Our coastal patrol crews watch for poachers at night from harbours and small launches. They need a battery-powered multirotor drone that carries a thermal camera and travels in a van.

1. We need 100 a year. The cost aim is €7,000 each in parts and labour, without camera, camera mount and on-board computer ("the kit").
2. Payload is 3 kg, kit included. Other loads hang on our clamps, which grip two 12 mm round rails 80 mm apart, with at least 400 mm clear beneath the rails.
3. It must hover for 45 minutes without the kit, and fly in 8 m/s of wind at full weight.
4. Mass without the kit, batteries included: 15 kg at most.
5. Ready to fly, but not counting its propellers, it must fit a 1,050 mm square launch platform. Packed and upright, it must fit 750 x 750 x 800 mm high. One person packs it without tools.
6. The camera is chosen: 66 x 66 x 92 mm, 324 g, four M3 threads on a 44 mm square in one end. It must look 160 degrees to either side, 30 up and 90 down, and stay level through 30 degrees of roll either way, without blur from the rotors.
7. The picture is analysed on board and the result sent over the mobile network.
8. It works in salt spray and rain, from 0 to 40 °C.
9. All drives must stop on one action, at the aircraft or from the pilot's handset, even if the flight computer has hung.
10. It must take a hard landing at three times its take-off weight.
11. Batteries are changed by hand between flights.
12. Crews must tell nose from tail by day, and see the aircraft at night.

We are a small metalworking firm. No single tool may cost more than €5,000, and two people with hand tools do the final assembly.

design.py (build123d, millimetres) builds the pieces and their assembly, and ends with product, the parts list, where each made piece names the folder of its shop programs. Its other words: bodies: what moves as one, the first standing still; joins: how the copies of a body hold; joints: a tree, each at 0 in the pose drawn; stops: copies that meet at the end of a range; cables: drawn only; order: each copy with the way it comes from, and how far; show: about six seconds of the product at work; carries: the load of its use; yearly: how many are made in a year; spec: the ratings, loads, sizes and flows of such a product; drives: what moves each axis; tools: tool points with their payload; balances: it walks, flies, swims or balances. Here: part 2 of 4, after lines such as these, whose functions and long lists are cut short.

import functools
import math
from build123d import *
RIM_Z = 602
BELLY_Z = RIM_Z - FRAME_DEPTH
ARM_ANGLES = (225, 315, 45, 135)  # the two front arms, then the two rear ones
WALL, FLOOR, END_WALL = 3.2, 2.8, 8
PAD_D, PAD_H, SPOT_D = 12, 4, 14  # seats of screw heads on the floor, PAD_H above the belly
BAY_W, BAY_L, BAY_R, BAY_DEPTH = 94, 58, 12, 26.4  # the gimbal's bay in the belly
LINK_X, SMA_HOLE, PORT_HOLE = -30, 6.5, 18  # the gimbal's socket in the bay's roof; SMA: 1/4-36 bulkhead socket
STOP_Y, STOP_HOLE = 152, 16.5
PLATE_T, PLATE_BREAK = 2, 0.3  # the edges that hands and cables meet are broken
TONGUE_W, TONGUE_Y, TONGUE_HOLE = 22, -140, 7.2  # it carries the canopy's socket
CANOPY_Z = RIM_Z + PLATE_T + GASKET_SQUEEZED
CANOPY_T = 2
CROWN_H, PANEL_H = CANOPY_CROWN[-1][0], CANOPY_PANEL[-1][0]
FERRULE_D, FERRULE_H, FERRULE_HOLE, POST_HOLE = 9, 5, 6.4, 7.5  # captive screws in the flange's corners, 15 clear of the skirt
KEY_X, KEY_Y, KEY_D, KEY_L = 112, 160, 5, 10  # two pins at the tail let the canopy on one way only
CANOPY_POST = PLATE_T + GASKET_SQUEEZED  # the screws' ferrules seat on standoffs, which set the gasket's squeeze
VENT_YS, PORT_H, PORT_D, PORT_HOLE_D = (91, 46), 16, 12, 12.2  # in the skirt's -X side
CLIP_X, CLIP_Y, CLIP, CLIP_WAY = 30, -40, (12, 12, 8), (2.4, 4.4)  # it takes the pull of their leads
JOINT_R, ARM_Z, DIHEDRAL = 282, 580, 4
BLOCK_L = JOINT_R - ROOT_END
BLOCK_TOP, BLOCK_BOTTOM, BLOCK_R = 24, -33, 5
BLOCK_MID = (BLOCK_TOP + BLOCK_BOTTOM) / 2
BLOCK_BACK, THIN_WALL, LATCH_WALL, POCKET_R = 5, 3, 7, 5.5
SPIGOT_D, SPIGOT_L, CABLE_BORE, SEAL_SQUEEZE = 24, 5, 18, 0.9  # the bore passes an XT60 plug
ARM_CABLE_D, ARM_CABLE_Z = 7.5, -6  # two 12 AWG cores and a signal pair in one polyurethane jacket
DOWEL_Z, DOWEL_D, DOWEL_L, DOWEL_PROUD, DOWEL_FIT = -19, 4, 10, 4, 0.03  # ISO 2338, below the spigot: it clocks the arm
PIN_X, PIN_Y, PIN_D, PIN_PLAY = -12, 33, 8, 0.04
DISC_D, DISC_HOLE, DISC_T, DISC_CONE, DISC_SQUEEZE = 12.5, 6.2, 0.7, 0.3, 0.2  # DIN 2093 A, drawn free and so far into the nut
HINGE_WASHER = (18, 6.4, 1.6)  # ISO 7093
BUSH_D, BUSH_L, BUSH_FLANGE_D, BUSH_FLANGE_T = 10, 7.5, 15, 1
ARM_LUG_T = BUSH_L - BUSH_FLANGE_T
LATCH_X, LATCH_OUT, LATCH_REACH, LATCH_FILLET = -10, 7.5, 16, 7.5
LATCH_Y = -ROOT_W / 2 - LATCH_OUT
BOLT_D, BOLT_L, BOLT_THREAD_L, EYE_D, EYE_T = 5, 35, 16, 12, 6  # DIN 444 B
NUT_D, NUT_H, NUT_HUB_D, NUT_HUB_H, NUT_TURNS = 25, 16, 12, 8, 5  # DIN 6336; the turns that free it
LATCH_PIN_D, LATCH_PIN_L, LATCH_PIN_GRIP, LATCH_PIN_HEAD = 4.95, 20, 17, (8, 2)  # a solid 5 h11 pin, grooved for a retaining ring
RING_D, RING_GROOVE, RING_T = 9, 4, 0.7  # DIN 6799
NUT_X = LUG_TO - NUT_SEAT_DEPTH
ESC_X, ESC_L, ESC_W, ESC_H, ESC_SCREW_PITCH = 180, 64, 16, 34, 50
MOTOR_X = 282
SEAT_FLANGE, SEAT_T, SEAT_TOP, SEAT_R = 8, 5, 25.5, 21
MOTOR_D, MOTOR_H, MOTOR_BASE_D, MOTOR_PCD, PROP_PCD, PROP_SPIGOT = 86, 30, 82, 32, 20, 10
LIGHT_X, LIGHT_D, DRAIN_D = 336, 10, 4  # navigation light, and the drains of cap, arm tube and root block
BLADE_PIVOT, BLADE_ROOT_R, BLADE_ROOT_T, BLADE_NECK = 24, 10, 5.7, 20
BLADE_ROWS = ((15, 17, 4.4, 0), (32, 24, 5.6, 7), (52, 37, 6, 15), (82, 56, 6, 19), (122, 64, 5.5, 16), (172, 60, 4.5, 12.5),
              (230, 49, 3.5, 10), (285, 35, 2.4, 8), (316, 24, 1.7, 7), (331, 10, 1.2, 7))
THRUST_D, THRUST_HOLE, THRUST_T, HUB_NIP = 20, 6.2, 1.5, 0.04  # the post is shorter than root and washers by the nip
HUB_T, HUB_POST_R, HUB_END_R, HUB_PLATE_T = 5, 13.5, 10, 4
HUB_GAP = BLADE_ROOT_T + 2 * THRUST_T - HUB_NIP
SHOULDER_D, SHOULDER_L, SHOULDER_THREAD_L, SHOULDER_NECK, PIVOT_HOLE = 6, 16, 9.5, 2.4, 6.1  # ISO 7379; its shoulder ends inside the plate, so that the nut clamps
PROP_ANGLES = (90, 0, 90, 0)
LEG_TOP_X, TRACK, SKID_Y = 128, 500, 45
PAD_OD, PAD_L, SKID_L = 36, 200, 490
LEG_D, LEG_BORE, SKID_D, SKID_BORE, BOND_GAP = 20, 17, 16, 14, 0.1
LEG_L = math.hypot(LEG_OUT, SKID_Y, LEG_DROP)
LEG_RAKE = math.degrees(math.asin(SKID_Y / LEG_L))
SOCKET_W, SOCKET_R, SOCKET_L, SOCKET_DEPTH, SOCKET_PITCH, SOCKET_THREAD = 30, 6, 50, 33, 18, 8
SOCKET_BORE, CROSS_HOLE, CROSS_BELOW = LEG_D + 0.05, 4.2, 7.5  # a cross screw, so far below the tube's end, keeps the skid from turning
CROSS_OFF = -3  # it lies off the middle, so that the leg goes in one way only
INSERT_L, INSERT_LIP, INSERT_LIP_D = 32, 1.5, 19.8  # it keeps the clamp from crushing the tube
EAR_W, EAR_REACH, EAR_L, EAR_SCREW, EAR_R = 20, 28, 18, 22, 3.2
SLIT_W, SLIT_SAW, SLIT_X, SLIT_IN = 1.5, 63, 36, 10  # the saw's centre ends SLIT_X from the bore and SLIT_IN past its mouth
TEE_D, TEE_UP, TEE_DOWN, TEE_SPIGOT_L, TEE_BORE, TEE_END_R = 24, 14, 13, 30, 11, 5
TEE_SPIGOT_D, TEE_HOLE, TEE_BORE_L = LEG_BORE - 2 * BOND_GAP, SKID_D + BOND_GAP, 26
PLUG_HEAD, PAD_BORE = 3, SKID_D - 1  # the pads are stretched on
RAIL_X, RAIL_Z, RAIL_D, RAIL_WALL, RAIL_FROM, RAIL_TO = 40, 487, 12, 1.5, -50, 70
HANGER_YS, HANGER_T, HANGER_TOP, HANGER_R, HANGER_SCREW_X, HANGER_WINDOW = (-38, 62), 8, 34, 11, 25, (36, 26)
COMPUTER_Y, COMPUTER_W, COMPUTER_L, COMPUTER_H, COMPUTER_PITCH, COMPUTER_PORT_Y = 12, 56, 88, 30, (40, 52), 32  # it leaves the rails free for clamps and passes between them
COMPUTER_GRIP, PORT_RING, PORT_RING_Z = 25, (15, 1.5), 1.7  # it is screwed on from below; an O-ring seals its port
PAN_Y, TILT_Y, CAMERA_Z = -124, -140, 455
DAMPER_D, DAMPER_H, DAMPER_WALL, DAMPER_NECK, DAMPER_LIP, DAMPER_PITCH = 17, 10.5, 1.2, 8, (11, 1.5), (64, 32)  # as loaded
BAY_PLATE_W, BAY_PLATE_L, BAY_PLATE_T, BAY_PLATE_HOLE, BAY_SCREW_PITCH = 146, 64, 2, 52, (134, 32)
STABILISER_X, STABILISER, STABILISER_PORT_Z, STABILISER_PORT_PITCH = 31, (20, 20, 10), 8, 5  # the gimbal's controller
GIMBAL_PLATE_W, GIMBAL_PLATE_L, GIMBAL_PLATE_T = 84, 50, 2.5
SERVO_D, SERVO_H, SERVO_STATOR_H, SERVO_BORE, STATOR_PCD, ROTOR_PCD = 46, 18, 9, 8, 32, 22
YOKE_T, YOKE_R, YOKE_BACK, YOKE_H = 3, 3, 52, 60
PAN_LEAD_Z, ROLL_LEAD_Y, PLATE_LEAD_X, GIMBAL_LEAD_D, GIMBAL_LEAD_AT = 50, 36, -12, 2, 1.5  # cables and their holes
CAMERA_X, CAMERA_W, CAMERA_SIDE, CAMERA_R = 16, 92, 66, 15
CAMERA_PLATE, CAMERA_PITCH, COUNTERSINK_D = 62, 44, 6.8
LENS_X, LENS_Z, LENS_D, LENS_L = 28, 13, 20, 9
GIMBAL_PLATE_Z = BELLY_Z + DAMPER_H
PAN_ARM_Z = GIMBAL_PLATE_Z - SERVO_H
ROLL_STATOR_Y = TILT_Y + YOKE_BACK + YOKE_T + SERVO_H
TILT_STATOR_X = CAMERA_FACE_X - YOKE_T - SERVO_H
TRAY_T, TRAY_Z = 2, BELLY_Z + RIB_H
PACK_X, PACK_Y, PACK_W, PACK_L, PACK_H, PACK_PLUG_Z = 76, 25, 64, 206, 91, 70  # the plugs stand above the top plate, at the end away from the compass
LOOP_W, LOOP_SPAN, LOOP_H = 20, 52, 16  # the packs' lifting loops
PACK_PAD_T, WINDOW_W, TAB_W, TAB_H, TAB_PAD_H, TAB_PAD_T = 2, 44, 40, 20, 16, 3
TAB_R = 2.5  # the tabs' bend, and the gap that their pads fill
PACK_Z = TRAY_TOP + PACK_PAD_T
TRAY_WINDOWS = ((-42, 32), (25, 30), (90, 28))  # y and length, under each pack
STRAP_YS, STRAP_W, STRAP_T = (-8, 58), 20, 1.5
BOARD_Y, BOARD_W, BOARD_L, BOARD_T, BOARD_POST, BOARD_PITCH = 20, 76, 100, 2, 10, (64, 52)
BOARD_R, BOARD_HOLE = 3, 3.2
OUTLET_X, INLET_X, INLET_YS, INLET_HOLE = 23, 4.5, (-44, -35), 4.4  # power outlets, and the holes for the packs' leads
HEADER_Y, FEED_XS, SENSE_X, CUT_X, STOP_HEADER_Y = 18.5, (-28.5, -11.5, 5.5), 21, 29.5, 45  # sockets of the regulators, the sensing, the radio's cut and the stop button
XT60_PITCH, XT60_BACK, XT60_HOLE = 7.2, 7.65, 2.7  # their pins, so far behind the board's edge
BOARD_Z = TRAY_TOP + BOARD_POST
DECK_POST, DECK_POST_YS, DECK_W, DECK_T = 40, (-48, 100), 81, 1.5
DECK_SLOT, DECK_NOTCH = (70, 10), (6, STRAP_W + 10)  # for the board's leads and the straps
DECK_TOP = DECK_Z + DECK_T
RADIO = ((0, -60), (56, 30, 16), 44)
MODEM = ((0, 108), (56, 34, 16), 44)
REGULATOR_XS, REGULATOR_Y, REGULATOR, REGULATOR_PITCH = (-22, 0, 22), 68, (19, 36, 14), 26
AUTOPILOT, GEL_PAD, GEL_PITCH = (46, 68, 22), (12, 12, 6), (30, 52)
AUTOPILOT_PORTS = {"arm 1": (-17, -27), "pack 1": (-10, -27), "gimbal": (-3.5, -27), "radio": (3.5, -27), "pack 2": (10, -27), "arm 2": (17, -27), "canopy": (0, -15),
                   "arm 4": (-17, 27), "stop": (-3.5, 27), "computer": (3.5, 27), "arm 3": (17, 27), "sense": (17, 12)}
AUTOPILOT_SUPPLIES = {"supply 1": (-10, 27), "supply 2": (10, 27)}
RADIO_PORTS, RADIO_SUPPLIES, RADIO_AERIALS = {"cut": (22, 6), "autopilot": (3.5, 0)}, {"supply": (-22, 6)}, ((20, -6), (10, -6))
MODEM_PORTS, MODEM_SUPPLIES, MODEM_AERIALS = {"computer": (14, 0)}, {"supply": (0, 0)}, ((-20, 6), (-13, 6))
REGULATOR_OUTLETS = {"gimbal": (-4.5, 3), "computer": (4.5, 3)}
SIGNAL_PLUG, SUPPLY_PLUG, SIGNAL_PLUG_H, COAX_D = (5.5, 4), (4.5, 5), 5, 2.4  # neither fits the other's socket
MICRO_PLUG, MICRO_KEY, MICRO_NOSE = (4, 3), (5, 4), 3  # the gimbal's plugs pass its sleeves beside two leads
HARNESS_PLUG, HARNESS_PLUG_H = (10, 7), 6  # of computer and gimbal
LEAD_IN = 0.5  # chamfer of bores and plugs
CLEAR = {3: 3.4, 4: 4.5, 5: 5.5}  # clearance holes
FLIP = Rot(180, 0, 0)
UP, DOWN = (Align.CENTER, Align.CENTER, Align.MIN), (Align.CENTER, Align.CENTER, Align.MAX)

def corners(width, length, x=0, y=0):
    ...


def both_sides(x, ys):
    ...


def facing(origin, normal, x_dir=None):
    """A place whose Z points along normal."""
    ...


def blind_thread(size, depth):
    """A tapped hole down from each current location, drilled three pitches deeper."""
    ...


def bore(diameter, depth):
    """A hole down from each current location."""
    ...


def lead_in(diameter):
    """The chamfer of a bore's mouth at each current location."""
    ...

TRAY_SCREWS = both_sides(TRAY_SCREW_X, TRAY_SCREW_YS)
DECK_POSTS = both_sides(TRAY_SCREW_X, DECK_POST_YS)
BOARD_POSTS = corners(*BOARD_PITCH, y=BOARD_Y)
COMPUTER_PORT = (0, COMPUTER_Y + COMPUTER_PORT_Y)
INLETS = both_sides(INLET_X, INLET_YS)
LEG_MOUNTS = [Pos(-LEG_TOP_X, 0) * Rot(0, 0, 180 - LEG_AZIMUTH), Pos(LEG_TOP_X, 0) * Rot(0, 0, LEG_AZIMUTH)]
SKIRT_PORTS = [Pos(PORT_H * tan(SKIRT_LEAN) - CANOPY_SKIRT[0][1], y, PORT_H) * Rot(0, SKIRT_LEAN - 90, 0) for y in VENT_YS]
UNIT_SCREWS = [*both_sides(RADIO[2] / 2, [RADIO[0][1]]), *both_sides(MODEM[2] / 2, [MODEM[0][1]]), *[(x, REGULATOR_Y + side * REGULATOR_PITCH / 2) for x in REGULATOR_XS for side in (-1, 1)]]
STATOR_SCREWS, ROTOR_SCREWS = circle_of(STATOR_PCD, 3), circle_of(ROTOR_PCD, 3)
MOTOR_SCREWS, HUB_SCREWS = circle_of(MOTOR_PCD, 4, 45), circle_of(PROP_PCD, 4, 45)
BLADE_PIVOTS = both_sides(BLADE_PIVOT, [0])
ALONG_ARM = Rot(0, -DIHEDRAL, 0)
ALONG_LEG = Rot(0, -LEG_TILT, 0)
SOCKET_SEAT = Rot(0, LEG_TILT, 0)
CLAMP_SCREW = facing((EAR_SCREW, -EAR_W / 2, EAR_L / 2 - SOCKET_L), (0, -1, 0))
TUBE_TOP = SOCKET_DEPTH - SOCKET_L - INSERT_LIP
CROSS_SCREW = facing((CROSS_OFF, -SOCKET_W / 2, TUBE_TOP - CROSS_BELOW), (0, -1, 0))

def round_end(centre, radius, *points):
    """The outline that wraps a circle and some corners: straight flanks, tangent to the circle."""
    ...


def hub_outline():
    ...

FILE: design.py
def make_hub():
    with BuildPart() as hub:
        extrude(hub_outline(), amount=HUB_T)
        Cylinder(HUB_POST_R, HUB_T + HUB_GAP, align=UP)
        with Locations((0, 0, HUB_T + HUB_GAP)):
            bore(PROP_SPIGOT, HUB_T + HUB_GAP)
            with Locations(*HUB_SCREWS):
                bore(CLEAR[3], HUB_T + HUB_GAP)
            with Locations(*BLADE_PIVOTS):
                bore(PIVOT_HOLE, HUB_T + HUB_GAP)
        with Locations(FLIP):
            lead_in(PROP_SPIGOT)
    return hub.part


def make_hub_plate():
    with BuildPart() as plate:
        extrude(hub_outline(), amount=HUB_PLATE_T)
        with Locations(*BLADE_PIVOTS):
            Cylinder(PIVOT_HOLE / 2, HUB_PLATE_T, align=UP, mode=Mode.SUBTRACT)
    return plate.part


# Legs and rails


def make_leg_socket():
    """Z runs up the leg to the belly; the ear points outward."""
    with BuildPart() as socket:
        with BuildSketch(Plane.XY.offset(-SOCKET_L)) as outline:
            RectangleRounded(SOCKET_W, SOCKET_W, SOCKET_R)
            Rectangle(EAR_REACH, EAR_W, align=(Align.MIN, Align.CENTER))
            fillet([corner for corner in outline.vertices() if abs(abs(corner.Y) - EAR_W / 2) < 0.01 and corner.X > 0], EAR_R)
        extrude(amount=EAR_L)
        with BuildSketch(Plane.XY.offset(-SOCKET_L)):
            RectangleRounded(SOCKET_W, SOCKET_W, SOCKET_R)
        extrude(amount=SOCKET_L + 10)
        split(bisect_by=Plane(SOCKET_SEAT), keep=Keep.BOTTOM)
        with Locations(Pos(0, 0, -SOCKET_L) * FLIP):
            bore(SOCKET_BORE, SOCKET_DEPTH)
            lead_in(SOCKET_BORE)
        with BuildSketch(Plane.XZ), Locations((SLIT_X, -SOCKET_L)):
            SlotCenterToCenter(2 * SLIT_IN, SLIT_SAW, rotation=90)
        extrude(amount=SLIT_W / 2, both=True, mode=Mode.SUBTRACT)
        with Locations(CLAMP_SCREW):
            bore(CLEAR[4], EAR_W / 2)
            bore(4, EAR_W)
        with Locations(CROSS_SCREW):
            bore(CROSS_HOLE, SOCKET_W / 2)
            bore(4, SOCKET_W)
        with Locations(SOCKET_SEAT), Locations(*corners(SOCKET_PITCH, SOCKET_PITCH)):
            blind_thread(4, SOCKET_THREAD)
    return socket.part


def cross_hole():
    """Through a leg's tube and insert; z = 0 is the tube's upper end."""
    with Locations((CROSS_OFF, 0, -CROSS_BELOW)):
        Cylinder(CROSS_HOLE / 2, 2 * LEG_D, rotation=(90, 0, 0), mode=Mode.SUBTRACT)


def make_leg_insert():
    with BuildPart() as insert:
        Cylinder(INSERT_LIP_D / 2, INSERT_LIP, align=UP)
        Cylinder(TEE_SPIGOT_D / 2, INSERT_L, align=DOWN)
        chamfer(insert.edges().group_by(Axis.Z)[0], LEAD_IN)
        Cylinder(TEE_BORE / 2, 3 * INSERT_L, mode=Mode.SUBTRACT)
        cross_hole()
    return insert.part


def make_skid_tee():
    """Z runs up the leg from the skid's centre line."""
    with BuildPart() as tee:
        with Locations((0, 0, TEE_UP)):
            Cylinder(TEE_D / 2, TEE_UP + TEE_DOWN, align=DOWN)
            fillet(tee.edges().group_by(Axis.Z)[0], TEE_END_R)
            Cylinder(TEE_SPIGOT_D / 2, TEE_SPIGOT_L, align=UP)
        chamfer(tee.edges().group_by(Axis.Z)[-1], LEAD_IN)
        with Locations((0, 0, TEE_UP + TEE_SPIGOT_L)):
            bore(TEE_BORE, TEE_BORE_L)
        Cylinder(TEE_HOLE / 2, 2 * TEE_D, rotation=(90 + LEG_RAKE, 0, 0), mode=Mode.SUBTRACT)
    return tee.part


def tube(outside, hole, length):
    with BuildPart() as piece:
        Cylinder(outside / 2, length, align=UP)
        Cylinder(hole / 2, length, align=UP, mode=Mode.SUBTRACT)
    return piece.part


def make_skid_pad():
    return tube(PAD_OD, PAD_BORE, PAD_L)


def make_payload_rail():
    """The 12 mm rail that payload clamps are made for."""
    return tube(RAIL_D, RAIL_D - 2 * RAIL_WALL, RAIL_TO - RAIL_FROM)


HANGER_DROP = RAIL_Z - BELLY_Z
RAIL_HOLE, HANGER_THREAD = RAIL_D + 0.1, 9.5
HANGER_EYES = [Pos(x, HANGER_DROP, HANGER_T / 2) for x in (-RAIL_X, RAIL_X)]
HANGER_FEET = [facing((x, 0, 0), (0, 1, 0)) for x in (-HANGER_SCREW_X, HANGER_SCREW_X)]
HANGER_LOCKS = [facing((x, HANGER_DROP - HANGER_R, 0), (0, -1, 0)) for x in (-RAIL_X, RAIL_X)]


def hanger_outline():
    with BuildSketch() as outline:
        add(round_end((RAIL_X, HANGER_DROP), HANGER_R, (HANGER_TOP, 0), (0, 0), (0, HANGER_DROP - HANGER_R)))
        mirror(about=Plane.YZ)
        with Locations((0, (HANGER_DROP - HANGER_R) / 2)):
            RectangleRounded(*HANGER_WINDOW, POCKET_R, mode=Mode.SUBTRACT)
    return outline.sketch


def make_rail_hanger():
    """Drawn flat: Y = 0 lies on the belly."""
    with BuildPart() as hanger:
        extrude(hanger_outline(), amount=HANGER_T / 2, both=True)
        with Locations(*HANGER_EYES):
            bore(RAIL_HOLE, HANGER_T)
            lead_in(RAIL_HOLE)
        with Locations(*HANGER_FEET):
            blind_thread(4, HANGER_THREAD)
        with Locations(*HANGER_LOCKS):
            bore(4, HANGER_R)
    return hanger.part


# Sheet pieces: tray, deck and gimbal


def bent_up(thickness, radius, height):
    """The section of a flange that leaves a sheet's edge at the origin along X and rises to height."""
    with BuildSketch() as section:
        with Locations((0, thickness + radius)):
            Circle(thickness + radius)
            Circle(radius, mode=Mode.SUBTRACT)
        Rectangle(thickness + radius, thickness + radius, align=Align.MIN, mode=Mode.INTERSECT)
        with Locations((radius, thickness + radius)):
            Rectangle(thickness, height - thickness - radius, align=Align.MIN)
    return section.sketch


TRAY_TABS = [*[((x, PACK_Y + end * PACK_L / 2), end * 90) for x in (-PACK_X, PACK_X) for end in (-1, 1)], ((PACK_X + PACK_W / 2, PACK_Y), 0), ((-PACK_X - PACK_W / 2, PACK_Y), 180)]


def tray_outline():
    with BuildSketch() as outline:
        with Locations((0, PACK_Y)):
            RectangleRounded(2 * PACK_X + PACK_W, PACK_L, 4)
        for y, length in TRAY_WINDOWS:
            with Locations(*both_sides(PACK_X, [y])):
                RectangleRounded(WINDOW_W, length, 6, mode=Mode.SUBTRACT)
        with Locations((0, BOARD_Y)):
            RectangleRounded(WINDOW_W, BOARD_L + 20, 6, mode=Mode.SUBTRACT)
        with Locations(*both_sides(PACK_X - PACK_W / 2 - STRAP_T / 2, STRAP_YS)):
            SlotOverall(STRAP_W + 5, 2 * STRAP_T, rotation=90, mode=Mode.SUBTRACT)
        with Locations(*[Pos(root) * Rot(0, 0, angle) * Pos(0, side * (TAB_W / 2 + TRAY_T)) for root, angle in TRAY_TABS for side in (-1, 1)]):
            SlotCenterToCenter(2 * TRAY_T, 2 * TRAY_T, mode=Mode.SUBTRACT)  # bend reliefs
        for places, size in ((TRAY_SCREWS + DECK_POSTS, 4), (BOARD_POSTS, 3)):
            with Locations(*places):
                Circle(CLEAR[size] / 2, mode=Mode.SUBTRACT)
    return outline.sketch


def make_battery_tray():
    with BuildPart() as tray:
        extrude(tray_outline(), amount=TRAY_T)
        for at, angle in TRAY_TABS:
            extrude(Pos(at) * Rot(0, 0, angle) * Plane.XZ.location * bent_up(TRAY_T, TAB_R, TAB_H), amount=TAB_W / 2, both=True)
    return tray.part


def make_pack_pad():
    with BuildPart() as pad:
        with BuildSketch():
            RectangleRounded(PACK_W, PACK_L, 4)
            for y, length in TRAY_WINDOWS:
                with Locations((0, y - PACK_Y)):
                    RectangleRounded(WINDOW_W, length, 6, mode=Mode.SUBTRACT)
        extrude(amount=PACK_PAD_T)
    return pad.part


def make_tab_pad():
    """Squeezed between a tab and its pack."""
    with BuildPart() as pad:
        with BuildSketch():
            RectangleRounded(TAB_W + 4, TAB_PAD_H, 2)
        extrude(amount=TAB_PAD_T)
    return pad.part


def make_deck():
    with BuildPart() as deck:
        with BuildSketch():
            with Locations((0, PACK_Y)):
                RectangleRounded(DECK_W, PACK_L, 6)
            with Locations(*both_sides(DECK_W / 2, STRAP_YS)):
                RectangleRounded(*DECK_NOTCH, 2, mode=Mode.SUBTRACT)
            with Locations((0, BOARD_Y + HEADER_Y)):
                SlotOverall(*DECK_SLOT, mode=Mode.SUBTRACT)
            for places, size in ((DECK_POSTS, 4), (UNIT_SCREWS, 3)):
                with Locations(*places):
                    Circle(CLEAR[size] / 2, mode=Mode.SUBTRACT)
        extrude(amount=DECK_T)
    return deck.part


def make_power_board():
    with BuildPart() as board:
        with BuildSketch():
            RectangleRounded(BOARD_W, BOARD_L, BOARD_R)
            with Locations(*corners(*BOARD_PITCH)):
                Circle(BOARD_HOLE / 2, mode=Mode.SUBTRACT)
            with Locations(*corners(2 * OUTLET_X, BOARD_L - 2 * XT60_BACK)), Locations(*both_sides(XT60_PITCH / 2, [0])):
                Circle(XT60_HOLE / 2, mode=Mode.SUBTRACT)
            with Locations(*INLETS):
                Circle(INLET_HOLE / 2, mode=Mode.SUBTRACT)
        extrude(amount=BOARD_T)
    return board.part


def servo_holes(screws, depth):
    """The hollow shaft's hole and three screw holes, down from the current location."""
    bore(SERVO_BORE, depth)
    with Locations(*screws):
        bore(CLEAR[3], depth)


def make_bay_plate():
    with BuildPart() as plate:
        with BuildSketch():
            RectangleRounded(BAY_PLATE_W, BAY_PLATE_L, BAY_R)
            for places, diameter in (([(0, 0)], BAY_PLATE_HOLE), (corners(*DAMPER_PITCH), DAMPER_NECK), (corners(*BAY_SCREW_PITCH), CLEAR[3])):
                with Locations(*places):
                    Circle(diameter / 2, mode=Mode.SUBTRACT)
        extrude(amount=BAY_PLATE_T)
    return plate.part


def make_gimbal_plate():
    with BuildPart() as plate:
        with BuildSketch():
            RectangleRounded(GIMBAL_PLATE_W, GIMBAL_PLATE_L, 10)
            with Locations(*corners(*DAMPER_PITCH)):
                Circle(DAMPER_NECK / 2, mode=Mode.SUBTRACT)
        extrude(amount=GIMBAL_PLATE_T)
        with Locations((0, 0, GIMBAL_PLATE_T)):
            servo_holes(STATOR_SCREWS, GIMBAL_PLATE_T)
            with Locations((PLATE_LEAD_X, 0)):
                bore(SERVO_BORE, GIMBAL_PLATE_T)
    return plate.part


def angle_bracket(first, second, width, tail):
    """A round-ended leg along X with its axis at the origin, bent up at first; the second leg's axis lies at the height second."""
    with BuildPart() as bracket:
        with BuildSketch():
            Circle(width / 2)
            with Locations(((first - YOKE_R) / 2, 0)):
                Rectangle(first - YOKE_R, width)
        extrude(amount=YOKE_T)
        extrude(Pos(first - YOKE_R, 0) * Plane.XZ.location * bent_up(YOKE_T, YOKE_R, second), amount=width / 2, both=True)
        with BuildSketch(Plane.YZ.offset(first)), Locations((0, second)):
            Circle(tail)
        extrude(amount=YOKE_T)
    return bracket.part


PAN_ARM = (ROLL_STATOR_Y - PAN_Y, PAN_ARM_Z - CAMERA_Z, SERVO_D, SERVO_D / 2)
ROLL_ARM = (-TILT_STATOR_X, YOKE_BACK + YOKE_T, YOKE_H, YOKE_H / 2)


def second_leg(sizes):
    return facing((sizes[0] + YOKE_T, 0, sizes[1]), (1, 0, 0), (0, 0, -1))


def yoke(sizes, lead_at):
    """The first leg's underside lies on a rotor, the second leg's inner face carries the next stator."""
    with BuildPart() as arm:
        add(angle_bracket(*sizes))
        with Locations((0, 0, YOKE_T)):
            servo_holes(ROTOR_SCREWS, YOKE_T)
        with Locations(second_leg(sizes)):
            servo_holes(STATOR_SCREWS, YOKE_T)
            with Locations((lead_at, 0)):
                bore(SERVO_BORE, YOKE_T)
    return arm.part


def make_pan_arm():
    return yoke(PAN_ARM, PAN_LEAD_Z)


def make_roll_arm():
    return yoke(ROLL_ARM, ROLL_LEAD_Y)


def make_camera_plate():
    with BuildPart() as plate:
        with BuildSketch():
            RectangleRounded(CAMERA_PLATE, CAMERA_PLATE, 10)
            with Locations(*corners(CAMERA_PITCH, CAMERA_PITCH)):
                Circle(CLEAR[3] / 2, mode=Mode.SUBTRACT)
            Circle(SERVO_BORE / 2, mode=Mode.SUBTRACT)
        extrude(amount=YOKE_T)
        with Locations(*[(x, y, YOKE_T) for x, y in ROTOR_SCREWS]):
            CounterSinkHole(CLEAR[3] / 2, COUNTERSINK_D / 2, counter_sink_angle=90)  # ISO 10642 M3
    return plate.part


# Standard parts

# Thread size: head diameter, head height, key.
SOCKET_HEADS = {3: (5.5, 3, 2.5), 4: (7, 4, 3), 5: (8.5, 5, 4)}  # ISO 4762
BUTTON_HEADS = {3: (5.7, 1.65, 2), 4: (7.6, 2.2, 2.5)}  # ISO 7380


def key_socket(top, key, depth):
    with BuildPart() as socket:
        with BuildSketch(Plane.XY.offset(top)):
            RegularPolygon(key / 2, 6, major_radius=False)
        extrude(amount=-depth)
    return socket.part


@functools.cache
def make_socket_screw(size, length):
    head, height, key = SOCKET_HEADS[size]
    with BuildPart() as screw:
        Cylinder(head / 2, height, align=UP)
        Cylinder(size / 2, length, align=DOWN)
        add(key_socket(height, key, 0.55 * height), mode=Mode.SUBTRACT)
    return screw.part


@functools.cache
def make_button_screw(size, length):
    head, height, key = BUTTON_HEADS[size]
    with BuildPart() as screw:
        with BuildSketch(Plane.XZ):
            with BuildLine():
                Polyline((0.6 * key, height), (0, height), (0, -length), (size / 2, -length), (size / 2, 0), (head / 2, 0), (head / 2, 0.15 * height))
                RadiusArc((head / 2, 0.15 * height), (0.6 * key, height), -0.6 * head)
            make_face()
        revolve()
        add(key_socket(height, key, 0.6 * height), mode=Mode.SUBTRACT)
    return screw.part


def make_countersunk_screw():
    with BuildPart() as screw:  # ISO 10642 M3 x 8
        Cone(1.5, 3.36, 1.86, align=DOWN)
        Cylinder(1.5, 8, align=DOWN)
        add(key_socket(0, 2, 1.3), mode=Mode.SUBTRACT)
    return screw.part


def make_set_screw():
    with BuildPart() as screw:  # ISO 4026 M4 x 5
        Cylinder(2, 5, align=DOWN)
        chamfer(screw.edges().group_by(Axis.Z)[0], 0.45)
        add(key_socket(0, 2, 2), mode=Mode.SUBTRACT)
    return screw.part


def make_tapping_screw():
    with BuildPart() as screw:  # 2.9 x 9.5
        Cylinder(2.75, 2.4, align=UP)
        fillet(screw.edges().group_by(Axis.Z)[-1], 1)
        Cylinder(1.45, 7.2, align=DOWN)
        with Locations((0, 0, -7.2)):
            Cone(0.3, 1.45, 2.3, align=DOWN)
        with Locations((0, 0, 2.4)), PolarLocations(0, 2, angular_range=180):
            Box(2.8, 0.6, 1.3, align=DOWN, mode=Mode.SUBTRACT)
    return screw.part


def make_shoulder_screw():
    """Z = 0 is the shoulder's end."""
    with BuildPart() as screw:  # ISO 7379 6 x 16, M5
        with Locations((0, 0, SHOULDER_L)):
            Cylinder(5, 4.5, align=UP)
        chamfer(screw.edges().group_by(Axis.Z)[-1], 0.4)
        Cylinder(SHOULDER_D / 2, SHOULDER_L, align=UP)
        Cylinder(1.93, SHOULDER_NECK, align=DOWN)
        with Locations((0, 0, -SHOULDER_NECK)):
            Cylinder(2.5, SHOULDER_THREAD_L - SHOULDER_NECK, align=DOWN)
        add(key_socket(SHOULDER_L + 4.5, 3, 2.4), mode=Mode.SUBTRACT)
    return screw.part


def knurled_head(size, head, disc, height):
    with BuildPart() as knob:
        with Locations((0, 0, height)):
            Cylinder(head / 2, disc, align=DOWN)
            chamfer(knob.edges(), 0.3)
            with PolarLocations(head / 2, 2 * head):
                Box(0.6, 0.6, 2 * disc, rotation=(0, 0, 45), mode=Mode.SUBTRACT)
        Cylinder(size, height - disc, align=UP)
    return knob.part


def make_thumb_screw(size, length, *head):
    with BuildPart() as screw:
        add(knurled_head(size, *head))
        Cylinder(size / 2, length, align=DOWN)
    return screw.part


FERRULE_L, CAPTIVE_WAIST = CANOPY_T + FERRULE_H, 3


def make_canopy_ferrule():
    """Z = 0 lies on the canopy's post. The lip at its top keeps the screw."""
    with BuildPart() as ferrule:
        Cylinder(FERRULE_HOLE / 2, CANOPY_T, align=UP)
        with Locations((0, 0, FERRULE_L)):
            Cylinder(FERRULE_D / 2, FERRULE_H, align=DOWN)
            bore(CAPTIVE_WAIST + 0.3, FERRULE_L)
        Cylinder(2.15, FERRULE_L - 1, align=UP, mode=Mode.SUBTRACT)
    return ferrule.part


def make_canopy_screw():
    """Z = 0 lies on its ferrule."""
    with BuildPart() as screw:
        add(knurled_head(4, 12, 5, 6))
        Cylinder(CAPTIVE_WAIST / 2, FERRULE_L, align=DOWN)
        with Locations((0, 0, -FERRULE_L)):
            Cylinder(2, CANOPY_POST, align=DOWN)
    return screw.part


def make_pilot_pin():
    with BuildPart() as pin:
        Cylinder(KEY_D / 2, KEY_L, align=UP)
        chamfer(pin.edges().group_by(Axis.Z)[-1], 1.5)
        Cylinder(1.5, TAP_DEPTH, align=UP, mode=Mode.SUBTRACT)
    return pin.part


def make_dowel():
    with BuildPart() as dowel:
        Cylinder(DOWEL_D / 2, DOWEL_L, align=UP)
        chamfer(dowel.edges().filter_by(GeomType.CIRCLE), 0.4)
    return dowel.part


def make_latch_nut():
    with BuildPart() as knob:
        with BuildSketch(Plane.XY.offset(NUT_HUB_H)) as star:
            Circle(NUT_D / 2)
            with PolarLocations(0.56 * NUT_D, 7):
                Circle(0.15 * NUT_D, mode=Mode.SUBTRACT)
            fillet(star.vertices(), 1.5)
        extrude(amount=NUT_H - NUT_HUB_H)
        fillet(knob.faces().sort_by(Axis.Z)[-1].edges(), 1)
        Cylinder(NUT_HUB_D / 2, NUT_HUB_H, align=UP)
        Cylinder(BOLT_D / 2, NUT_H, align=UP, mode=Mode.SUBTRACT)
    return knob.part


def make_latch_bolt():
    """Its eye lies round Z, its shank along X."""
    with BuildPart() as bolt:
        Cylinder(EYE_D / 2, EYE_T)
        fillet(bolt.edges().filter_by(GeomType.CIRCLE), 0.4)
        Cylinder(BOLT_D / 2, BOLT_L, rotation=(0, 90, 0), align=UP)
        chamfer(bolt.faces().sort_by(Axis.X)[-1].edges(), 0.5)
        Cylinder(BOLT_D / 2 + 0.03, EYE_T, mode=Mode.SUBTRACT)
    return bolt.part


def hexagon(size, flats, height):
    """A nut or standoff, threaded through."""
    with BuildPart() as nut:
        with BuildSketch():
            RegularPolygon(flats / 2, 6, major_radius=False, rotation=30)
            Circle(size / 2, mode=Mode.SUBTRACT)
        extrude(amount=height)
    return nut.part


def make_lock_nut(size, flats, height, whole):
    with BuildPart() as nut:  # ISO 7040
        add(Rot(0, 0, 30) * hexagon(size, flats, height))
        with Locations((0, 0, height)):
            Cone(0.47 * flats, 0.4 * flats, whole - height, align=UP)
        Cylinder(size / 2, whole, align=UP, mode=Mode.SUBTRACT)
    return nut.part


def make_latch_pin():
    """Z = 0 is its head's underside."""
    with BuildPart() as pin:
        Cylinder(LATCH_PIN_D / 2, LATCH_PIN_L, align=DOWN)
        chamfer(pin.edges().group_by(Axis.Z)[0], LEAD_IN)
        with Locations((0, 0, -LATCH_PIN_GRIP)):
            bore(LATCH_PIN_D, RING_T + 0.04)
            Cylinder(RING_GROOVE / 2, RING_T + 0.04, align=DOWN)
        Cylinder(LATCH_PIN_HEAD[0] / 2, LATCH_PIN_HEAD[1], align=UP)
    return pin.part


def make_retaining_ring():
    """It is open toward +X."""
    with BuildPart() as ring:
        with BuildSketch():
            Circle(RING_D / 2)
            Circle(RING_GROOVE / 2, mode=Mode.SUBTRACT)
            Rectangle(RING_D, 3.34, align=(Align.MIN, Align.CENTER), mode=Mode.SUBTRACT)
        extrude(amount=RING_T)
    return ring.part


def make_disc_spring():
    with BuildPart() as spring:
        with BuildSketch(Plane.XZ):
            Polygon((DISC_D / 2, 0), (DISC_D / 2, DISC_T), (DISC_HOLE / 2, DISC_CONE + DISC_T), (DISC_HOLE / 2, DISC_CONE), align=None)
        revolve()
    return spring.part


def make_cable_seal():
    """Its two lips are drawn free, and are squeezed by the bore. Its collar lines the frame's wall, and the arm's cable slides in it, greased."""
    with BuildPart() as seal:
        Cylinder(CABLE_BORE / 2 - 0.3, BLOCK_BACK + SPIGOT_L, align=DOWN)
        Cylinder(SPIGOT_D / 2 - 0.2, END_WALL - SPIGOT_L + 2, align=UP)
        with Locations((0, 0, -3), (0, 0, -7)):
            Cylinder(CABLE_BORE / 2 + SEAL_SQUEEZE, 1.5)
        Cylinder(ARM_CABLE_D / 2, BLOCK_L, mode=Mode.SUBTRACT)
        fillet(seal.edges().filter_by(GeomType.CIRCLE).group_by(SortBy.RADIUS)[0], 2)
    return seal.part


def make_o_ring(hole, cord):
    with BuildPart() as ring:
        Torus((hole + cord) / 2, cord / 2)
    return ring.part


def make_leg_tube():
    """Z = 0 is its upper end."""
    with BuildPart() as leg:
        Cylinder(LEG_D / 2, LEG_L - TEE_UP + TUBE_TOP, align=DOWN)
        bore(LEG_BORE, LEG_L)
        cross_hole()
    return leg.part


def make_skid_plug():
    with BuildPart() as plug:
        Cylinder(SKID_D / 2, PLUG_HEAD, align=UP)
        fillet(plug.edges().group_by(Axis.Z)[-1], 1.2)
        Cylinder(SKID_BORE / 2 - 1.2, 11, align=DOWN)
        with Locations(*[(0, 0, -2.4 * (k + 1)) for k in range(4)]):
            Cylinder(SKID_BORE / 2, 0.9, align=UP)  # ribs, as they lie in the tube
        bore(SKID_BORE - 4.8, 11)
    return plug.part


def make_hinge_bush():
    with BuildPart() as bush:
        Cylinder(BUSH_D / 2, ARM_LUG_T, align=DOWN)
        chamfer(bush.edges().group_by(Axis.Z)[0], 0.45)
        Cylinder(BUSH_FLANGE_D / 2, BUSH_FLANGE_T, align=UP)
        Cylinder(PIN_D / 2, 2 * BUSH_L, mode=Mode.SUBTRACT)
    return bush.part


def make_damper_rubber():
    """Z = 0 lies on the bay's plate. Its lips are pulled through that and through the gimbal's plate."""
    lip_d, lip_t = DAMPER_LIP
    with BuildPart() as hollow:
        Sphere(DAMPER_D / 2 - DAMPER_WALL)
        Box(DAMPER_D, DAMPER_D, DAMPER_H - 2 * DAMPER_WALL, mode=Mode.INTERSECT)
        Cylinder(DAMPER_NECK / 4, 2 * DAMPER_H)
    with BuildPart() as ball:
        with Locations((0, 0, DAMPER_H / 2)):
            Sphere(DAMPER_D / 2)
            Box(DAMPER_D, DAMPER_D, DAMPER_H, mode=Mode.INTERSECT)
        with Locations((0, 0, -BAY_PLATE_T)):
            Cylinder(DAMPER_NECK / 2, BAY_PLATE_T + DAMPER_H + GIMBAL_PLATE_T, align=UP)
        with Locations((0, 0, -BAY_PLATE_T - lip_t), (0, 0, DAMPER_H + GIMBAL_PLATE_T)):
            Cylinder(lip_d / 2, lip_t, align=UP)
        add(Pos(0, 0, DAMPER_H / 2) * hollow.part, mode=Mode.SUBTRACT)
    return ball.part


TAP_DEPTH, BELL_THREAD = 6.5, 8
MOTOR_STACK, MOTOR_YOKE = (7.5, 18.5), 1.6  # the magnets lie level with the stator's stack, in an iron ring of that wall

MOTOR_BASE_T, MOTOR_SEAT_H, MOTOR_SEAT_D, MOTOR_RING, MOTOR_STATOR_D, MOTOR_SLOTS = 4, 5, 30, (5, MOTOR_STACK[1]), 78, 36
BEARING_BORE, BEARING_D, BEARING_T, BEARING_ZS = 12, 24, 6, (2, 15)  # 6901
BEARING_SHOULDER = 1  # in the base between the outer rings, and on the shaft over the upper inner ring


def make_motor_base():
    with BuildPart() as base:
        with BuildSketch():
            Circle(MOTOR_BASE_D / 2)
            with PolarLocations(31, 8, 22.5):
                RectangleRounded(12, 15, 4, mode=Mode.SUBTRACT)  # vents and drains
        extrude(amount=MOTOR_BASE_T)
        Cylinder(MOTOR_PCD / 2 + 6, MOTOR_STACK[0], align=UP)
        Cylinder(BEARING_D / 2 + 2, BEARING_ZS[1] + BEARING_T, align=UP)
        Cylinder(BEARING_D / 2 - BEARING_SHOULDER, MOTOR_H, align=UP, mode=Mode.SUBTRACT)
        with Locations(Pos(0, 0, BEARING_ZS[0] + BEARING_T), Pos(0, 0, BEARING_ZS[1]) * FLIP):
            bore(BEARING_D, MOTOR_H)
        with Locations(*MOTOR_SCREWS):
            Cylinder(2, TAP_DEPTH, align=UP, mode=Mode.SUBTRACT)
    return base.part


def make_motor_stator():
    with BuildPart() as stator:
        with BuildSketch(Plane.XY.offset(MOTOR_STACK[0])):
            Circle(MOTOR_STATOR_D / 2)
            Circle(BEARING_D / 2 + 2, mode=Mode.SUBTRACT)
            with PolarLocations(MOTOR_STATOR_D / 2, MOTOR_SLOTS):
                Rectangle(22, 1.2, mode=Mode.SUBTRACT)
        extrude(amount=MOTOR_STACK[1] - MOTOR_STACK[0])
    return stator.part


def make_motor_magnet_ring():
    with BuildPart() as ring:
        with BuildSketch(Plane.XY.offset(MOTOR_RING[0])):
            Circle(MOTOR_D / 2)
            Circle(MOTOR_STATOR_D / 2 + 0.4, mode=Mode.SUBTRACT)
        extrude(amount=MOTOR_RING[1] - MOTOR_RING[0])
        Cylinder(MOTOR_D / 2 - MOTOR_YOKE, MOTOR_STACK[0], align=UP, mode=Mode.SUBTRACT)
    return ring.part


def make_motor_bell():
    top = MOTOR_H - MOTOR_SEAT_H
    with BuildPart() as bell:
        with Locations((0, 0, MOTOR_RING[1])):
            Cylinder(MOTOR_D / 2, top - MOTOR_RING[1], align=UP)
            fillet(bell.edges().group_by(Axis.Z)[-1], 3.5)
            Cylinder(MOTOR_STATOR_D / 2 + 1, top - MOTOR_RING[1] - 3, align=UP, mode=Mode.SUBTRACT)
        with BuildSketch(Plane.XY.offset(top)), PolarLocations(27, 6, 30):
            RectangleRounded(17, 17, 5)  # air windows between six spokes
        extrude(amount=-4, mode=Mode.SUBTRACT)
        with Locations((0, 0, MOTOR_H)):
            Cylinder(MOTOR_SEAT_D / 2, MOTOR_SEAT_H, align=DOWN)
            Cylinder(PROP_SPIGOT / 2 - 0.02, HUB_T + 2, align=UP)
            Cylinder(BEARING_BORE / 2 - 0.02, MOTOR_H - 0.5, align=DOWN)
            with Locations(*HUB_SCREWS):
                bore(3, BELL_THREAD)
        with Locations((0, 0, 0.5)):
            Cylinder(BEARING_BORE / 2 + 1.5, BEARING_ZS[0] - 0.55, align=UP)  # retains the shaft against lift
        with Locations((0, 0, BEARING_ZS[1] + BEARING_T)):
            Cylinder(BEARING_BORE / 2 + BEARING_SHOULDER, top - BEARING_ZS[1] - BEARING_T, align=UP)
    return bell.part


AIRFOIL = ((1, -0.2), (0.8, 0.14), (0.55, 0.44), (0.3, 0.55), (0.1, 0.36), (0, -0.05), (0.1, -0.38), (0.3, -0.45), (0.55, -0.38), (0.8, -0.32), (1, -0.32))


@functools.cache
def make_blade_ccw():
    """Z = 0 is the middle of its root; it leads with +Y."""
    with BuildPart() as blade:
        for x, chord, thickness, pitch in BLADE_ROWS:
            points = [Vector((0.45 - along) * chord, up * thickness).rotate(Axis.Z, pitch) for along, up in AIRFOIL]
            with BuildSketch(Plane.YZ.offset(x)):
                with BuildLine():
                    Spline(points)
                    Line(points[-1], points[0])
                make_face()
        loft()
        with BuildSketch():
            Circle(BLADE_ROOT_R)
            Rectangle(BLADE_NECK, 2 * BLADE_ROOT_R, align=(Align.MIN, Align.CENTER))
            Circle(SHOULDER_D / 2 + 0.03, mode=Mode.SUBTRACT)
        extrude(amount=BLADE_ROOT_T / 2, both=True)
    return blade.part


def make_blade_cw():
    with BuildPart() as blade:
        mirror(make_blade_ccw(), about=Plane.XZ)
    return blade.part


def case(size, screws=(), thread=3, radius=2):
    """A closed unit that stands on z = 0, with tapped holes in its underside."""
    with BuildPart() as unit:
        Box(*size, align=UP)
        fillet(unit.edges() - unit.edges().group_by(Axis.Z)[0], radius)
        for place in screws:
            with Locations(place):
                Cylinder(thread / 2, 2 * thread + 1, align=UP, mode=Mode.SUBTRACT)
    return unit.part


ESC_SCREWS = both_sides(ESC_SCREW_PITCH / 2, [0])
RADIO_SCREWS, MODEM_SCREWS = both_sides(RADIO[2] / 2, [0]), both_sides(MODEM[2] / 2, [0])
REGULATOR_SCREWS = [(0, side * REGULATOR_PITCH / 2) for side in (-1, 1)]
PORT_D_OUT, PORT_RISE = PORT_HOLE - 0.2, 18


def make_computer():
    """Z = 0 is its top, which lies on the belly; its socket stands up through the floor, and draws its plug out with it."""
    with BuildPart() as computer:
        Box(COMPUTER_W, COMPUTER_L, COMPUTER_H, align=DOWN)
        fillet(computer.edges().filter_by(Axis.Z), 6)
        with Locations((0, 0, -COMPUTER_H)), GridLocations(8, 1, 4, 1):
            Box(4, COMPUTER_L, 4, align=UP, mode=Mode.SUBTRACT)  # fins
        with Locations((0, COMPUTER_PORT_Y)):
            Cylinder(PORT_D_OUT / 2, PORT_RISE, align=UP)
        add(Pos(0, COMPUTER_PORT_Y, PORT_RISE) * ACROSS * NOSE_DOWN * keyed(*HARNESS_PLUG, PLUG_NOSE + 0.5), mode=Mode.SUBTRACT)
        with Locations((0, COMPUTER_PORT_Y, PORT_RING_Z)):  # the groove squeezes the O-ring by a fifth
            Cylinder(PORT_HOLE / 2, 1.4 * PORT_RING[1], mode=Mode.SUBTRACT)
            Cylinder(PORT_HOLE / 2 - 0.8 * PORT_RING[1], 1.4 * PORT_RING[1])
        with Locations(*corners(*COMPUTER_PITCH)):
            bore(CLEAR[3], COMPUTER_H)
            with Locations((0, 0, -COMPUTER_GRIP)):
                bore(7, COMPUTER_H)
    return computer.part


XT60, XT90, PLUG_NOSE = (15.5, 8.3), (20.8, 10), 7  # width and height of the housings
XT60_BODY, XT60_SHELL = 9.5, 16
PACK_PLUG, PLUG_GRIP, COAX_GRIP = (28, 14, 20), 0.04, 0.01


def keyed(width, height, length, grip=0):
    """The keyed nose of a power plug, along X from the mating face."""
    with BuildPart() as nose:
        with BuildSketch(Plane.YZ) as section:
            Rectangle(width - 2 + grip, height - 2 + grip)
            chamfer(section.vertices().group_by(Axis.X)[0], height / 4)
        extrude(amount=length)
    return nose.part


def nose_half(size, length):
    with BuildPart() as half:
        Box(length, *size, align=(Align.MAX, Align.CENTER, Align.CENTER))
        add(keyed(*size, PLUG_NOSE, PLUG_GRIP))
    return half.part


def shell_half(size, length):
    with BuildPart() as half:
        Box(length, *size, align=(Align.MIN, Align.CENTER, Align.CENTER))
        add(keyed(*size, PLUG_NOSE + 0.5), mode=Mode.SUBTRACT)
    return half.part


NOSE_DOWN, ACROSS = Rot(0, 90, 0), Rot(0, 0, 90)


def make_micro_plug():
    with BuildPart() as plug:
        Box(MICRO_NOSE, *MICRO_PLUG, align=(Align.MAX, Align.CENTER, Align.CENTER))
        add(keyed(*MICRO_KEY, MICRO_NOSE, PLUG_GRIP))
    return plug.part


# X points into each socket.
STABILISER_PORTS = {name: Rot(0, 0, turn) * Pos(-STABILISER[0] / 2, row * STABILISER_PORT_PITCH, STABILISER_PORT_Z)
                    for name, turn, row in (("roll", 0, 1), ("tilt", 0, 0), ("camera", 0, -1), ("pan", 90, 0), ("link", -90, 0))}


def make_gimbal_controller():
    with BuildPart() as controller:
        add(case(STABILISER, radius=0.4))
        add([port * keyed(*MICRO_KEY, MICRO_NOSE + 0.5) for port in STABILISER_PORTS.values()], mode=Mode.SUBTRACT)
    return controller.part


def make_coax_plug():
    with BuildPart() as plug:
        Cylinder(SIGNAL_PLUG[1] / 2, SIGNAL_PLUG_H, align=UP)
        Cylinder((COAX_D + COAX_GRIP) / 2, 3, align=DOWN)
        bore(COAX_D - 0.5, 3)
        with PolarLocations(0, 2, angular_range=180):
            Box(COAX_D + 1, 0.6, 3, align=DOWN, mode=Mode.SUBTRACT)  # the outer contact is slit into four fingers, which spring
    return plug.part


def with_sockets(size, ports=None, supplies=None, aerials=(), **how):
    """A unit with signal, supply and coaxial sockets in its top."""
    with BuildPart() as unit:
        add(case(size, **how))
        for places, plug in ((ports, SIGNAL_PLUG), (supplies, SUPPLY_PLUG)):
            for x, y in (places or {}).values():
                add(Pos(x, y, size[2]) * NOSE_DOWN * keyed(*plug, PLUG_NOSE + 0.5), mode=Mode.SUBTRACT)
        for x, y in aerials:
            with Locations((x, y, size[2])):
                bore(COAX_D, 3.5)
    return unit.part


def make_pack():
    with BuildPart() as pack:
        Box(PACK_W, PACK_L, PACK_H, align=UP)
        fillet(pack.edges(), 5)
        with BuildSketch(Plane.XZ), Locations((0, PACK_H)):
            RectangleRounded(LOOP_SPAN, 2 * LOOP_H, LOOP_H - 2)
            RectangleRounded(LOOP_SPAN - 2 * STRAP_T, 2 * (LOOP_H - STRAP_T), LOOP_H - 2 - STRAP_T, mode=Mode.SUBTRACT)
        extrude(amount=LOOP_W / 2, both=True)
        add(Pos(0, -PACK_L / 2, PACK_PLUG_Z) * ACROSS * keyed(*XT90, PLUG_NOSE + 0.5), mode=Mode.SUBTRACT)
    return pack.part


def make_pack_plug():
    with BuildPart() as plug:
        Box(PACK_PLUG[1], PACK_PLUG[0], PACK_PLUG[2], align=(Align.MAX, Align.CENTER, Align.CENTER))
        fillet(plug.edges().filter_by(Axis.X), 2)
        add(keyed(*XT90, PLUG_NOSE, PLUG_GRIP))
    return plug.part


def make_strap():
    with BuildPart() as strap:
        with BuildSketch(Plane.XZ):
            with BuildSketch(mode=Mode.PRIVATE) as girth:
                Rectangle(PACK_W, PACK_Z + PACK_H - TRAY_Z, align=(Align.CENTER, Align.MIN))
                fillet(girth.vertices().group_by(Axis.Y)[-1], 5)
            offset(girth.sketch, STRAP_T, mode=Mode.ADD)
            add(girth.sketch, mode=Mode.SUBTRACT)
        extrude(amount=STRAP_W / 2, both=True)
    return strap.part


SMA_D, SMA_PITCH, SMA_THREAD_L, SMA_BODY_D, SMA_BODY_H, SMA_NUT_H = 6.35, 0.706, 7, 9, 7.5, 2  # 1/4-36
KNUCKLE_D, KNUCKLE_L, WHIP_D = 11, 20, 9


def make_antenna_socket():
    """Z = 0 lies on its seat inside the floor."""
    with BuildPart() as socket:
        Cylinder(SMA_BODY_D / 2, SMA_BODY_H, align=UP)
        Cylinder(SMA_D / 2, PAD_H + SMA_THREAD_L, align=DOWN)
    return socket.part


def make_antenna(length, rake=0):
    with BuildPart() as antenna:
        Cylinder(KNUCKLE_D / 2, KNUCKLE_L - 6, align=DOWN)
        with Locations((0, 0, 4 - KNUCKLE_L)):
            Sphere(KNUCKLE_D / 2 - 0.2)
        with BuildPart(mode=Mode.PRIVATE) as whip:
            Cone(WHIP_D / 2 - 0.5, WHIP_D / 2, length - KNUCKLE_L + 4, align=DOWN)
            fillet(whip.edges().group_by(Axis.Z)[0], 3)
        add(Pos(0, 0, 4 - KNUCKLE_L) * Rot(0, -rake, 0) * whip.part)
        bore(SMA_D, SMA_THREAD_L - SMA_NUT_H + 1)
    return antenna.part


LINK_L, LINK_HEAD, VENT_L, PANEL_NUT_H, SEAL_T, SEAL_SQUEEZED = 12, (15, 2), 8, 2.5, 1, 0.8


def make_panel_part(length, head, height):
    """A socket or a vent with an M12 x 1 barrel; z = 0 lies on its seal."""
    with BuildPart() as part:
        Cylinder(head / 2, height, align=UP)
        chamfer(part.edges().group_by(Axis.Z)[-1], 0.8)
        Cylinder(PORT_D / 2, length, align=DOWN)
    return part.part


def make_vent():
    with BuildPart() as vent:
        add(make_panel_part(VENT_L, 17, 4))
        with Locations((0, 0, 4)):
            bore(11, 0.5)
    return vent.part


def make_gimbal_socket():
    with BuildPart() as socket:
        add(make_panel_part(LINK_L, *LINK_HEAD))
        add(Pos(0, 0, LINK_HEAD[1]) * NOSE_DOWN * keyed(*HARNESS_PLUG, PLUG_NOSE + 0.5), mode=Mode.SUBTRACT)
    return socket.part


PUSH_PULL_D, PUSH_PULL_PITCH, PUSH_PULL_L, PUSH_PULL_COLLAR, PUSH_PULL_NOSE, PUSH_PULL_PLUG = 7, 0.5, 14, (10, 2), 5, (9, 24)  # M7 x 0.5


def make_canopy_socket():
    """Z = 0 lies on the top plate."""
    with BuildPart() as socket:
        Cylinder(PUSH_PULL_COLLAR[0] / 2, PUSH_PULL_COLLAR[1], align=UP)
        Cylinder(PUSH_PULL_D / 2, PUSH_PULL_L, align=DOWN)
        with Locations((0, 0, PUSH_PULL_COLLAR[1])):
            bore(PUSH_PULL_NOSE, PLUG_NOSE + 0.5)
    return socket.part


def make_canopy_plug():
    with BuildPart() as plug:
        Cylinder(PUSH_PULL_PLUG[0] / 2, PUSH_PULL_PLUG[1], align=UP)
        chamfer(plug.edges().group_by(Axis.Z)[-1], 1.5)
        Cylinder((PUSH_PULL_NOSE + COAX_GRIP) / 2, PLUG_NOSE, align=DOWN)
    return plug.part


def make_lead_clip():
    with BuildPart() as clip:
        Box(*CLIP, align=UP)
        with Locations((0, 0, CLIP[2] / 2)):
            Box(CLIP_WAY[0], CLIP[1], CLIP_WAY[1], mode=Mode.SUBTRACT)
    return clip.part


STOP_D, STOP_L, STOP_COLLAR, STOP_STEM, STOP_HEAD, STOP_RISE, STOP_TRAVEL, STOP_TAB_H, STOP_NUT_H = 16, 20, (20, 5), 13, (30, 14), 27, 4, 4, 4  # M16 x 1


def make_stop_body():
    """Z = 0 lies on the belly; its contacts pass the hole."""
    with BuildPart() as body:
        Cylinder(STOP_COLLAR[0] / 2, STOP_COLLAR[1], align=UP)
        fillet(body.edges().group_by(Axis.Z)[-1], 1.2)
        Cylinder(STOP_D / 2, STOP_L, align=DOWN)
        with Locations((0, 0, STOP_COLLAR[1])):
            bore(STOP_STEM + 0.2, 2 * STOP_TRAVEL)
        with Locations(*[(x, y, -STOP_L) for x, y in corners(STOP_D / 2, STOP_D / 2)]):
            Box(2.8, 0.5, STOP_TAB_H, align=DOWN)  # solder tabs
    return body.part


def make_stop_head():
    with BuildPart() as head:
        with Locations((0, 0, STOP_RISE)):
            Cylinder(STOP_HEAD[0] / 2, STOP_HEAD[1], align=DOWN)
            fillet(head.edges().group_by(Axis.Z)[-1], STOP_HEAD[1] / 2)
            Cylinder(STOP_STEM / 2, STOP_RISE - STOP_COLLAR[1] + STOP_TRAVEL, align=DOWN)
    return head.part


LIGHT_L = 7


def make_light():
    with BuildPart() as light:
        Cylinder(LIGHT_D / 2 + 1.5, 2, align=DOWN)
        fillet(light.edges().group_by(Axis.Z)[0], 1.5)
        Cylinder(LIGHT_D / 2, LIGHT_L, align=UP)
    return light.part


def make_servo_stator():
    with BuildPart() as stator:
        Cylinder(SERVO_D / 2, SERVO_STATOR_H, align=UP)
        Cylinder(SERVO_BORE / 2, SERVO_STATOR_H, align=UP, mode=Mode.SUBTRACT)
        with Locations((0, 0, SERVO_STATOR_H)):
            bore(SERVO_BORE + 4, SERVO_STATOR_H - 1)
        with Locations(*STATOR_SCREWS):
            Cylinder(1.5, TAP_DEPTH, align=UP, mode=Mode.SUBTRACT)
    return stator.part


def make_servo_rotor():
    """Z = 0 is its output face."""
    with BuildPart() as rotor:
        Cylinder(SERVO_D / 2, SERVO_H - SERVO_STATOR_H - 0.5, align=DOWN)
        chamfer(rotor.edges().group_by(Axis.Z)[-1], 1)
        Cylinder(SERVO_BORE / 2 + 1.97, SERVO_H - 1.05, align=DOWN)
        bore(SERVO_BORE, SERVO_H)
        with Locations(*ROTOR_SCREWS):
            bore(3, TAP_DEPTH)
    return rotor.part


CAMERA_SCREWS = corners(CAMERA_PITCH, CAMERA_PITCH)


def make_camera():
    """Z = 0 is its mounting side; it looks along -X."""
    with BuildPart() as camera:
        Box(CAMERA_SIDE, CAMERA_SIDE, CAMERA_W, align=UP)
        fillet(camera.edges().filter_by(Axis.Z), CAMERA_R)
        fillet(camera.edges().group_by(Axis.Z)[-1], CAMERA_R - 2)
        with Locations(*[facing((-CAMERA_SIDE / 2, LENS_Z, CAMERA_W / 2 + side * LENS_X), (-1, 0, 0)) for side in (-1, 1)]):
            Cylinder(LENS_D / 2, 2 * LENS_L)
            with Locations((0, 0, LENS_L)):
                bore(LENS_D - 4, 2)
        with Locations(*CAMERA_SCREWS):
            Cylinder(1.5, TAP_DEPTH, align=UP, mode=Mode.SUBTRACT)
    return camera.part


def make_lens():
    with BuildPart() as lens:
        Cylinder(LENS_D / 2 - 2, 2, align=DOWN)
        fillet(lens.edges().group_by(Axis.Z)[-1], 1)
    return lens.part


# Where things stand. Each list runs in the order of ARM_ANGLES, or from -X to +X.
ROOTS = [Rot(0, 0, angle) * Pos(JOINT_R, 0, ARM_Z) for angle in ARM_ANGLES]
BLOCK_FLOORS = [root * facing((BLOCK_BACK - BLOCK_L, 0, BLOCK_MID), (1, 0, 0), (0, 1, 0)) for root in ROOTS]
SPIGOT_ENDS = [root * facing((-BLOCK_L - SPIGOT_L, 0, BLOCK_MID), (-1, 0, 0)) for root in ROOTS]
ARMS = [root * ALONG_ARM for root in ROOTS]
MOTORS = [arm * Pos(MOTOR_X, 0, SEAT_TOP) for arm in ARMS]
HUBS = [motor * Pos(0, 0, MOTOR_H) * Rot(0, 0, angle) for motor, angle in zip(MOTORS, PROP_ANGLES)]
PIVOTS = [hub * Rot(0, 0, turn) * Pos(BLADE_PIVOT, 0, HUB_T) for hub in HUBS for turn in (0, 180)]
BLADES = [pivot * Pos(0, 0, THRUST_T + BLADE_ROOT_T / 2) for pivot in PIVOTS]
LATCHES = [root * Pos(LATCH_X, LATCH_Y, BLOCK_MID) for root in ROOTS]
NUTS = [root * facing((NUT_X, LATCH_Y, BLOCK_MID), (1, 0, 0), (0, 1, 0)) for root in ROOTS]
HINGES = [root * Pos(PIN_X, PIN_Y) for root in ROOTS]
HINGE_SEATS = [hinge * Pos(0, 0, BLOCK_BOTTOM - HINGE_WASHER[2]) * FLIP for hinge in HINGES]
LEGS = [Pos(0, 0, BELLY_Z) * mount * ALONG_LEG for mount in LEG_MOUNTS]
SKIDS = [Pos(side * TRACK / 2, SKID_Y, PAD_OD / 2) for side in (-1, 1)]
SKID_ENDS = [skid * Rot(turn, 0, 0) for skid in SKIDS for turn in (90, -90)]
CANOPY = Pos(0, 0, CANOPY_Z)
VENTS = [CANOPY * port * Pos(0, 0, SEAL_SQUEEZED) for port in SKIRT_PORTS]
CANOPY_SOCKET = Pos(0, TONGUE_Y, RIM_Z + PLATE_T)
CEILING_Z = CANOPY_Z + PANEL_H - CANOPY_T
STOP = Pos(0, STOP_Y, BELLY_Z) * FLIP
PACKS = [Pos(side * PACK_X, PACK_Y, PACK_Z) for side in (-1, 1)]
PACK_PLUGS = [pack * Pos(0, -PACK_L / 2, PACK_PLUG_Z) * ACROSS for pack in PACKS]
TAB_FACES = [Pos(*root, TRAY_Z) * Rot(0, 0, angle) * facing((TAB_R, 0, TRAY_T + TAB_R + TAB_PAD_H / 2), (-1, 0, 0), (0, 1, 0)) for root, angle in TRAY_TABS]
BOARD_TOP = BOARD_Z + BOARD_T
OUTLETS = [Pos(side * OUTLET_X, BOARD_Y + end * BOARD_L / 2, BOARD_TOP + XT60[1] / 2) * Rot(0, 0, end * 90) for side, end in ((-1, -1), (1, -1), (1, 1), (-1, 1))]
PAN_STATOR = facing((0, PAN_Y, GIMBAL_PLATE_Z), (0, 0, -1), (1, 0, 0))
PAN_YOKE = facing((0, PAN_Y, PAN_ARM_Z), (0, 0, -1), (0, 1, 0))
ROLL_STATOR = facing((0, ROLL_STATOR_Y, CAMERA_Z), (0, -1, 0), (0, 0, 1))
ROLL_YOKE = facing((0, ROLL_STATOR_Y - SERVO_H, CAMERA_Z), (0, -1, 0), (-1, 0, 0))
TILT_STATOR = facing((TILT_STATOR_X, TILT_Y, CAMERA_Z), (1, 0, 0), (0, 1, 0))
TILT_ROTOR = TILT_STATOR * Pos(0, 0, SERVO_H)
CAMERA = TILT_ROTOR * Pos(0, 0, YOKE_T)
GIMBAL_PLATE = Pos(0, PAN_Y, GIMBAL_PLATE_Z)
SLEEVES = {"Gimbal plate-1": [GIMBAL_PLATE, GIMBAL_PLATE * Pos(PLATE_LEAD_X, 0)],
           "Pan arm-1": [PAN_YOKE, *[PAN_YOKE * second_leg(PAN_ARM) * Pos(x, 0, -YOKE_T) for x in (0, PAN_LEAD_Z)]],
           "Roll arm-1": [ROLL_YOKE, *[ROLL_YOKE * second_leg(ROLL_ARM) * Pos(x, 0, -YOKE_T) for x in (0, ROLL_LEAD_Y)]],
           "Camera plate-1": [TILT_ROTOR]}
BAY_ROOF = Pos(LINK_X, PAN_Y, BELLY_Z + BAY_DEPTH)
LINK = BAY_ROOF * FLIP * Pos(0, 0, SEAL_SQUEEZED)
STABILISER_BASE = GIMBAL_PLATE * Pos(STABILISER_X, 0, GIMBAL_PLATE_T)
MICRO_SOCKETS = {name: STABILISER_BASE * port for name, port in STABILISER_PORTS.items()}
COMPUTER_SOCKET, GIMBAL_SOCKET = Pos(*COMPUTER_PORT, BELLY_Z + PORT_RISE) * ACROSS, LINK * Pos(0, 0, LINK_HEAD[1])
ANTENNA_Z = BELLY_Z - SMA_NUT_H
AUTOPILOT_TOP = Pos(0, 0, DECK_TOP + GEL_PAD[2] + AUTOPILOT[2])
RADIO_TOP, MODEM_TOP = (Pos(*middle, DECK_TOP + size[2]) for middle, size, _ in (RADIO, MODEM))
SIGNAL_SOCKETS = [(copy, top * Pos(port)) for copy, top, ports in (("Flight controller-1", AUTOPILOT_TOP, AUTOPILOT_PORTS), ("Radio-1", RADIO_TOP, RADIO_PORTS), ("LTE modem-1", MODEM_TOP, MODEM_PORTS))
                  for port in ports.values()]
REGULATOR_TOPS = [Pos(x, REGULATOR_Y, DECK_TOP + REGULATOR[2]) for x in REGULATOR_XS]
SUPPLY_SOCKETS = [(copy, top * Pos(port)) for copy, top, ports in (("Flight controller-1", AUTOPILOT_TOP, AUTOPILOT_SUPPLIES), ("LTE modem-1", MODEM_TOP, MODEM_SUPPLIES), ("Radio-1", RADIO_TOP, RADIO_SUPPLIES),
                                                                   ("Regulator 12 V-1", REGULATOR_TOPS[1], REGULATOR_OUTLETS)) for port in ports.values()]
COAX_SOCKETS = [(copy, top * Pos(port)) for copy, top, ports in (("LTE modem-1", MODEM_TOP, MODEM_AERIALS), ("Radio-1", RADIO_TOP, RADIO_AERIALS)) for port in ports]


def at(place, x=0, y=0, z=0):
    return list((place * Pos(x, y, z)).position)


def way(place, x=0, y=0, z=0):
    return list(Vector(at(place, x, y, z)) - place.position)
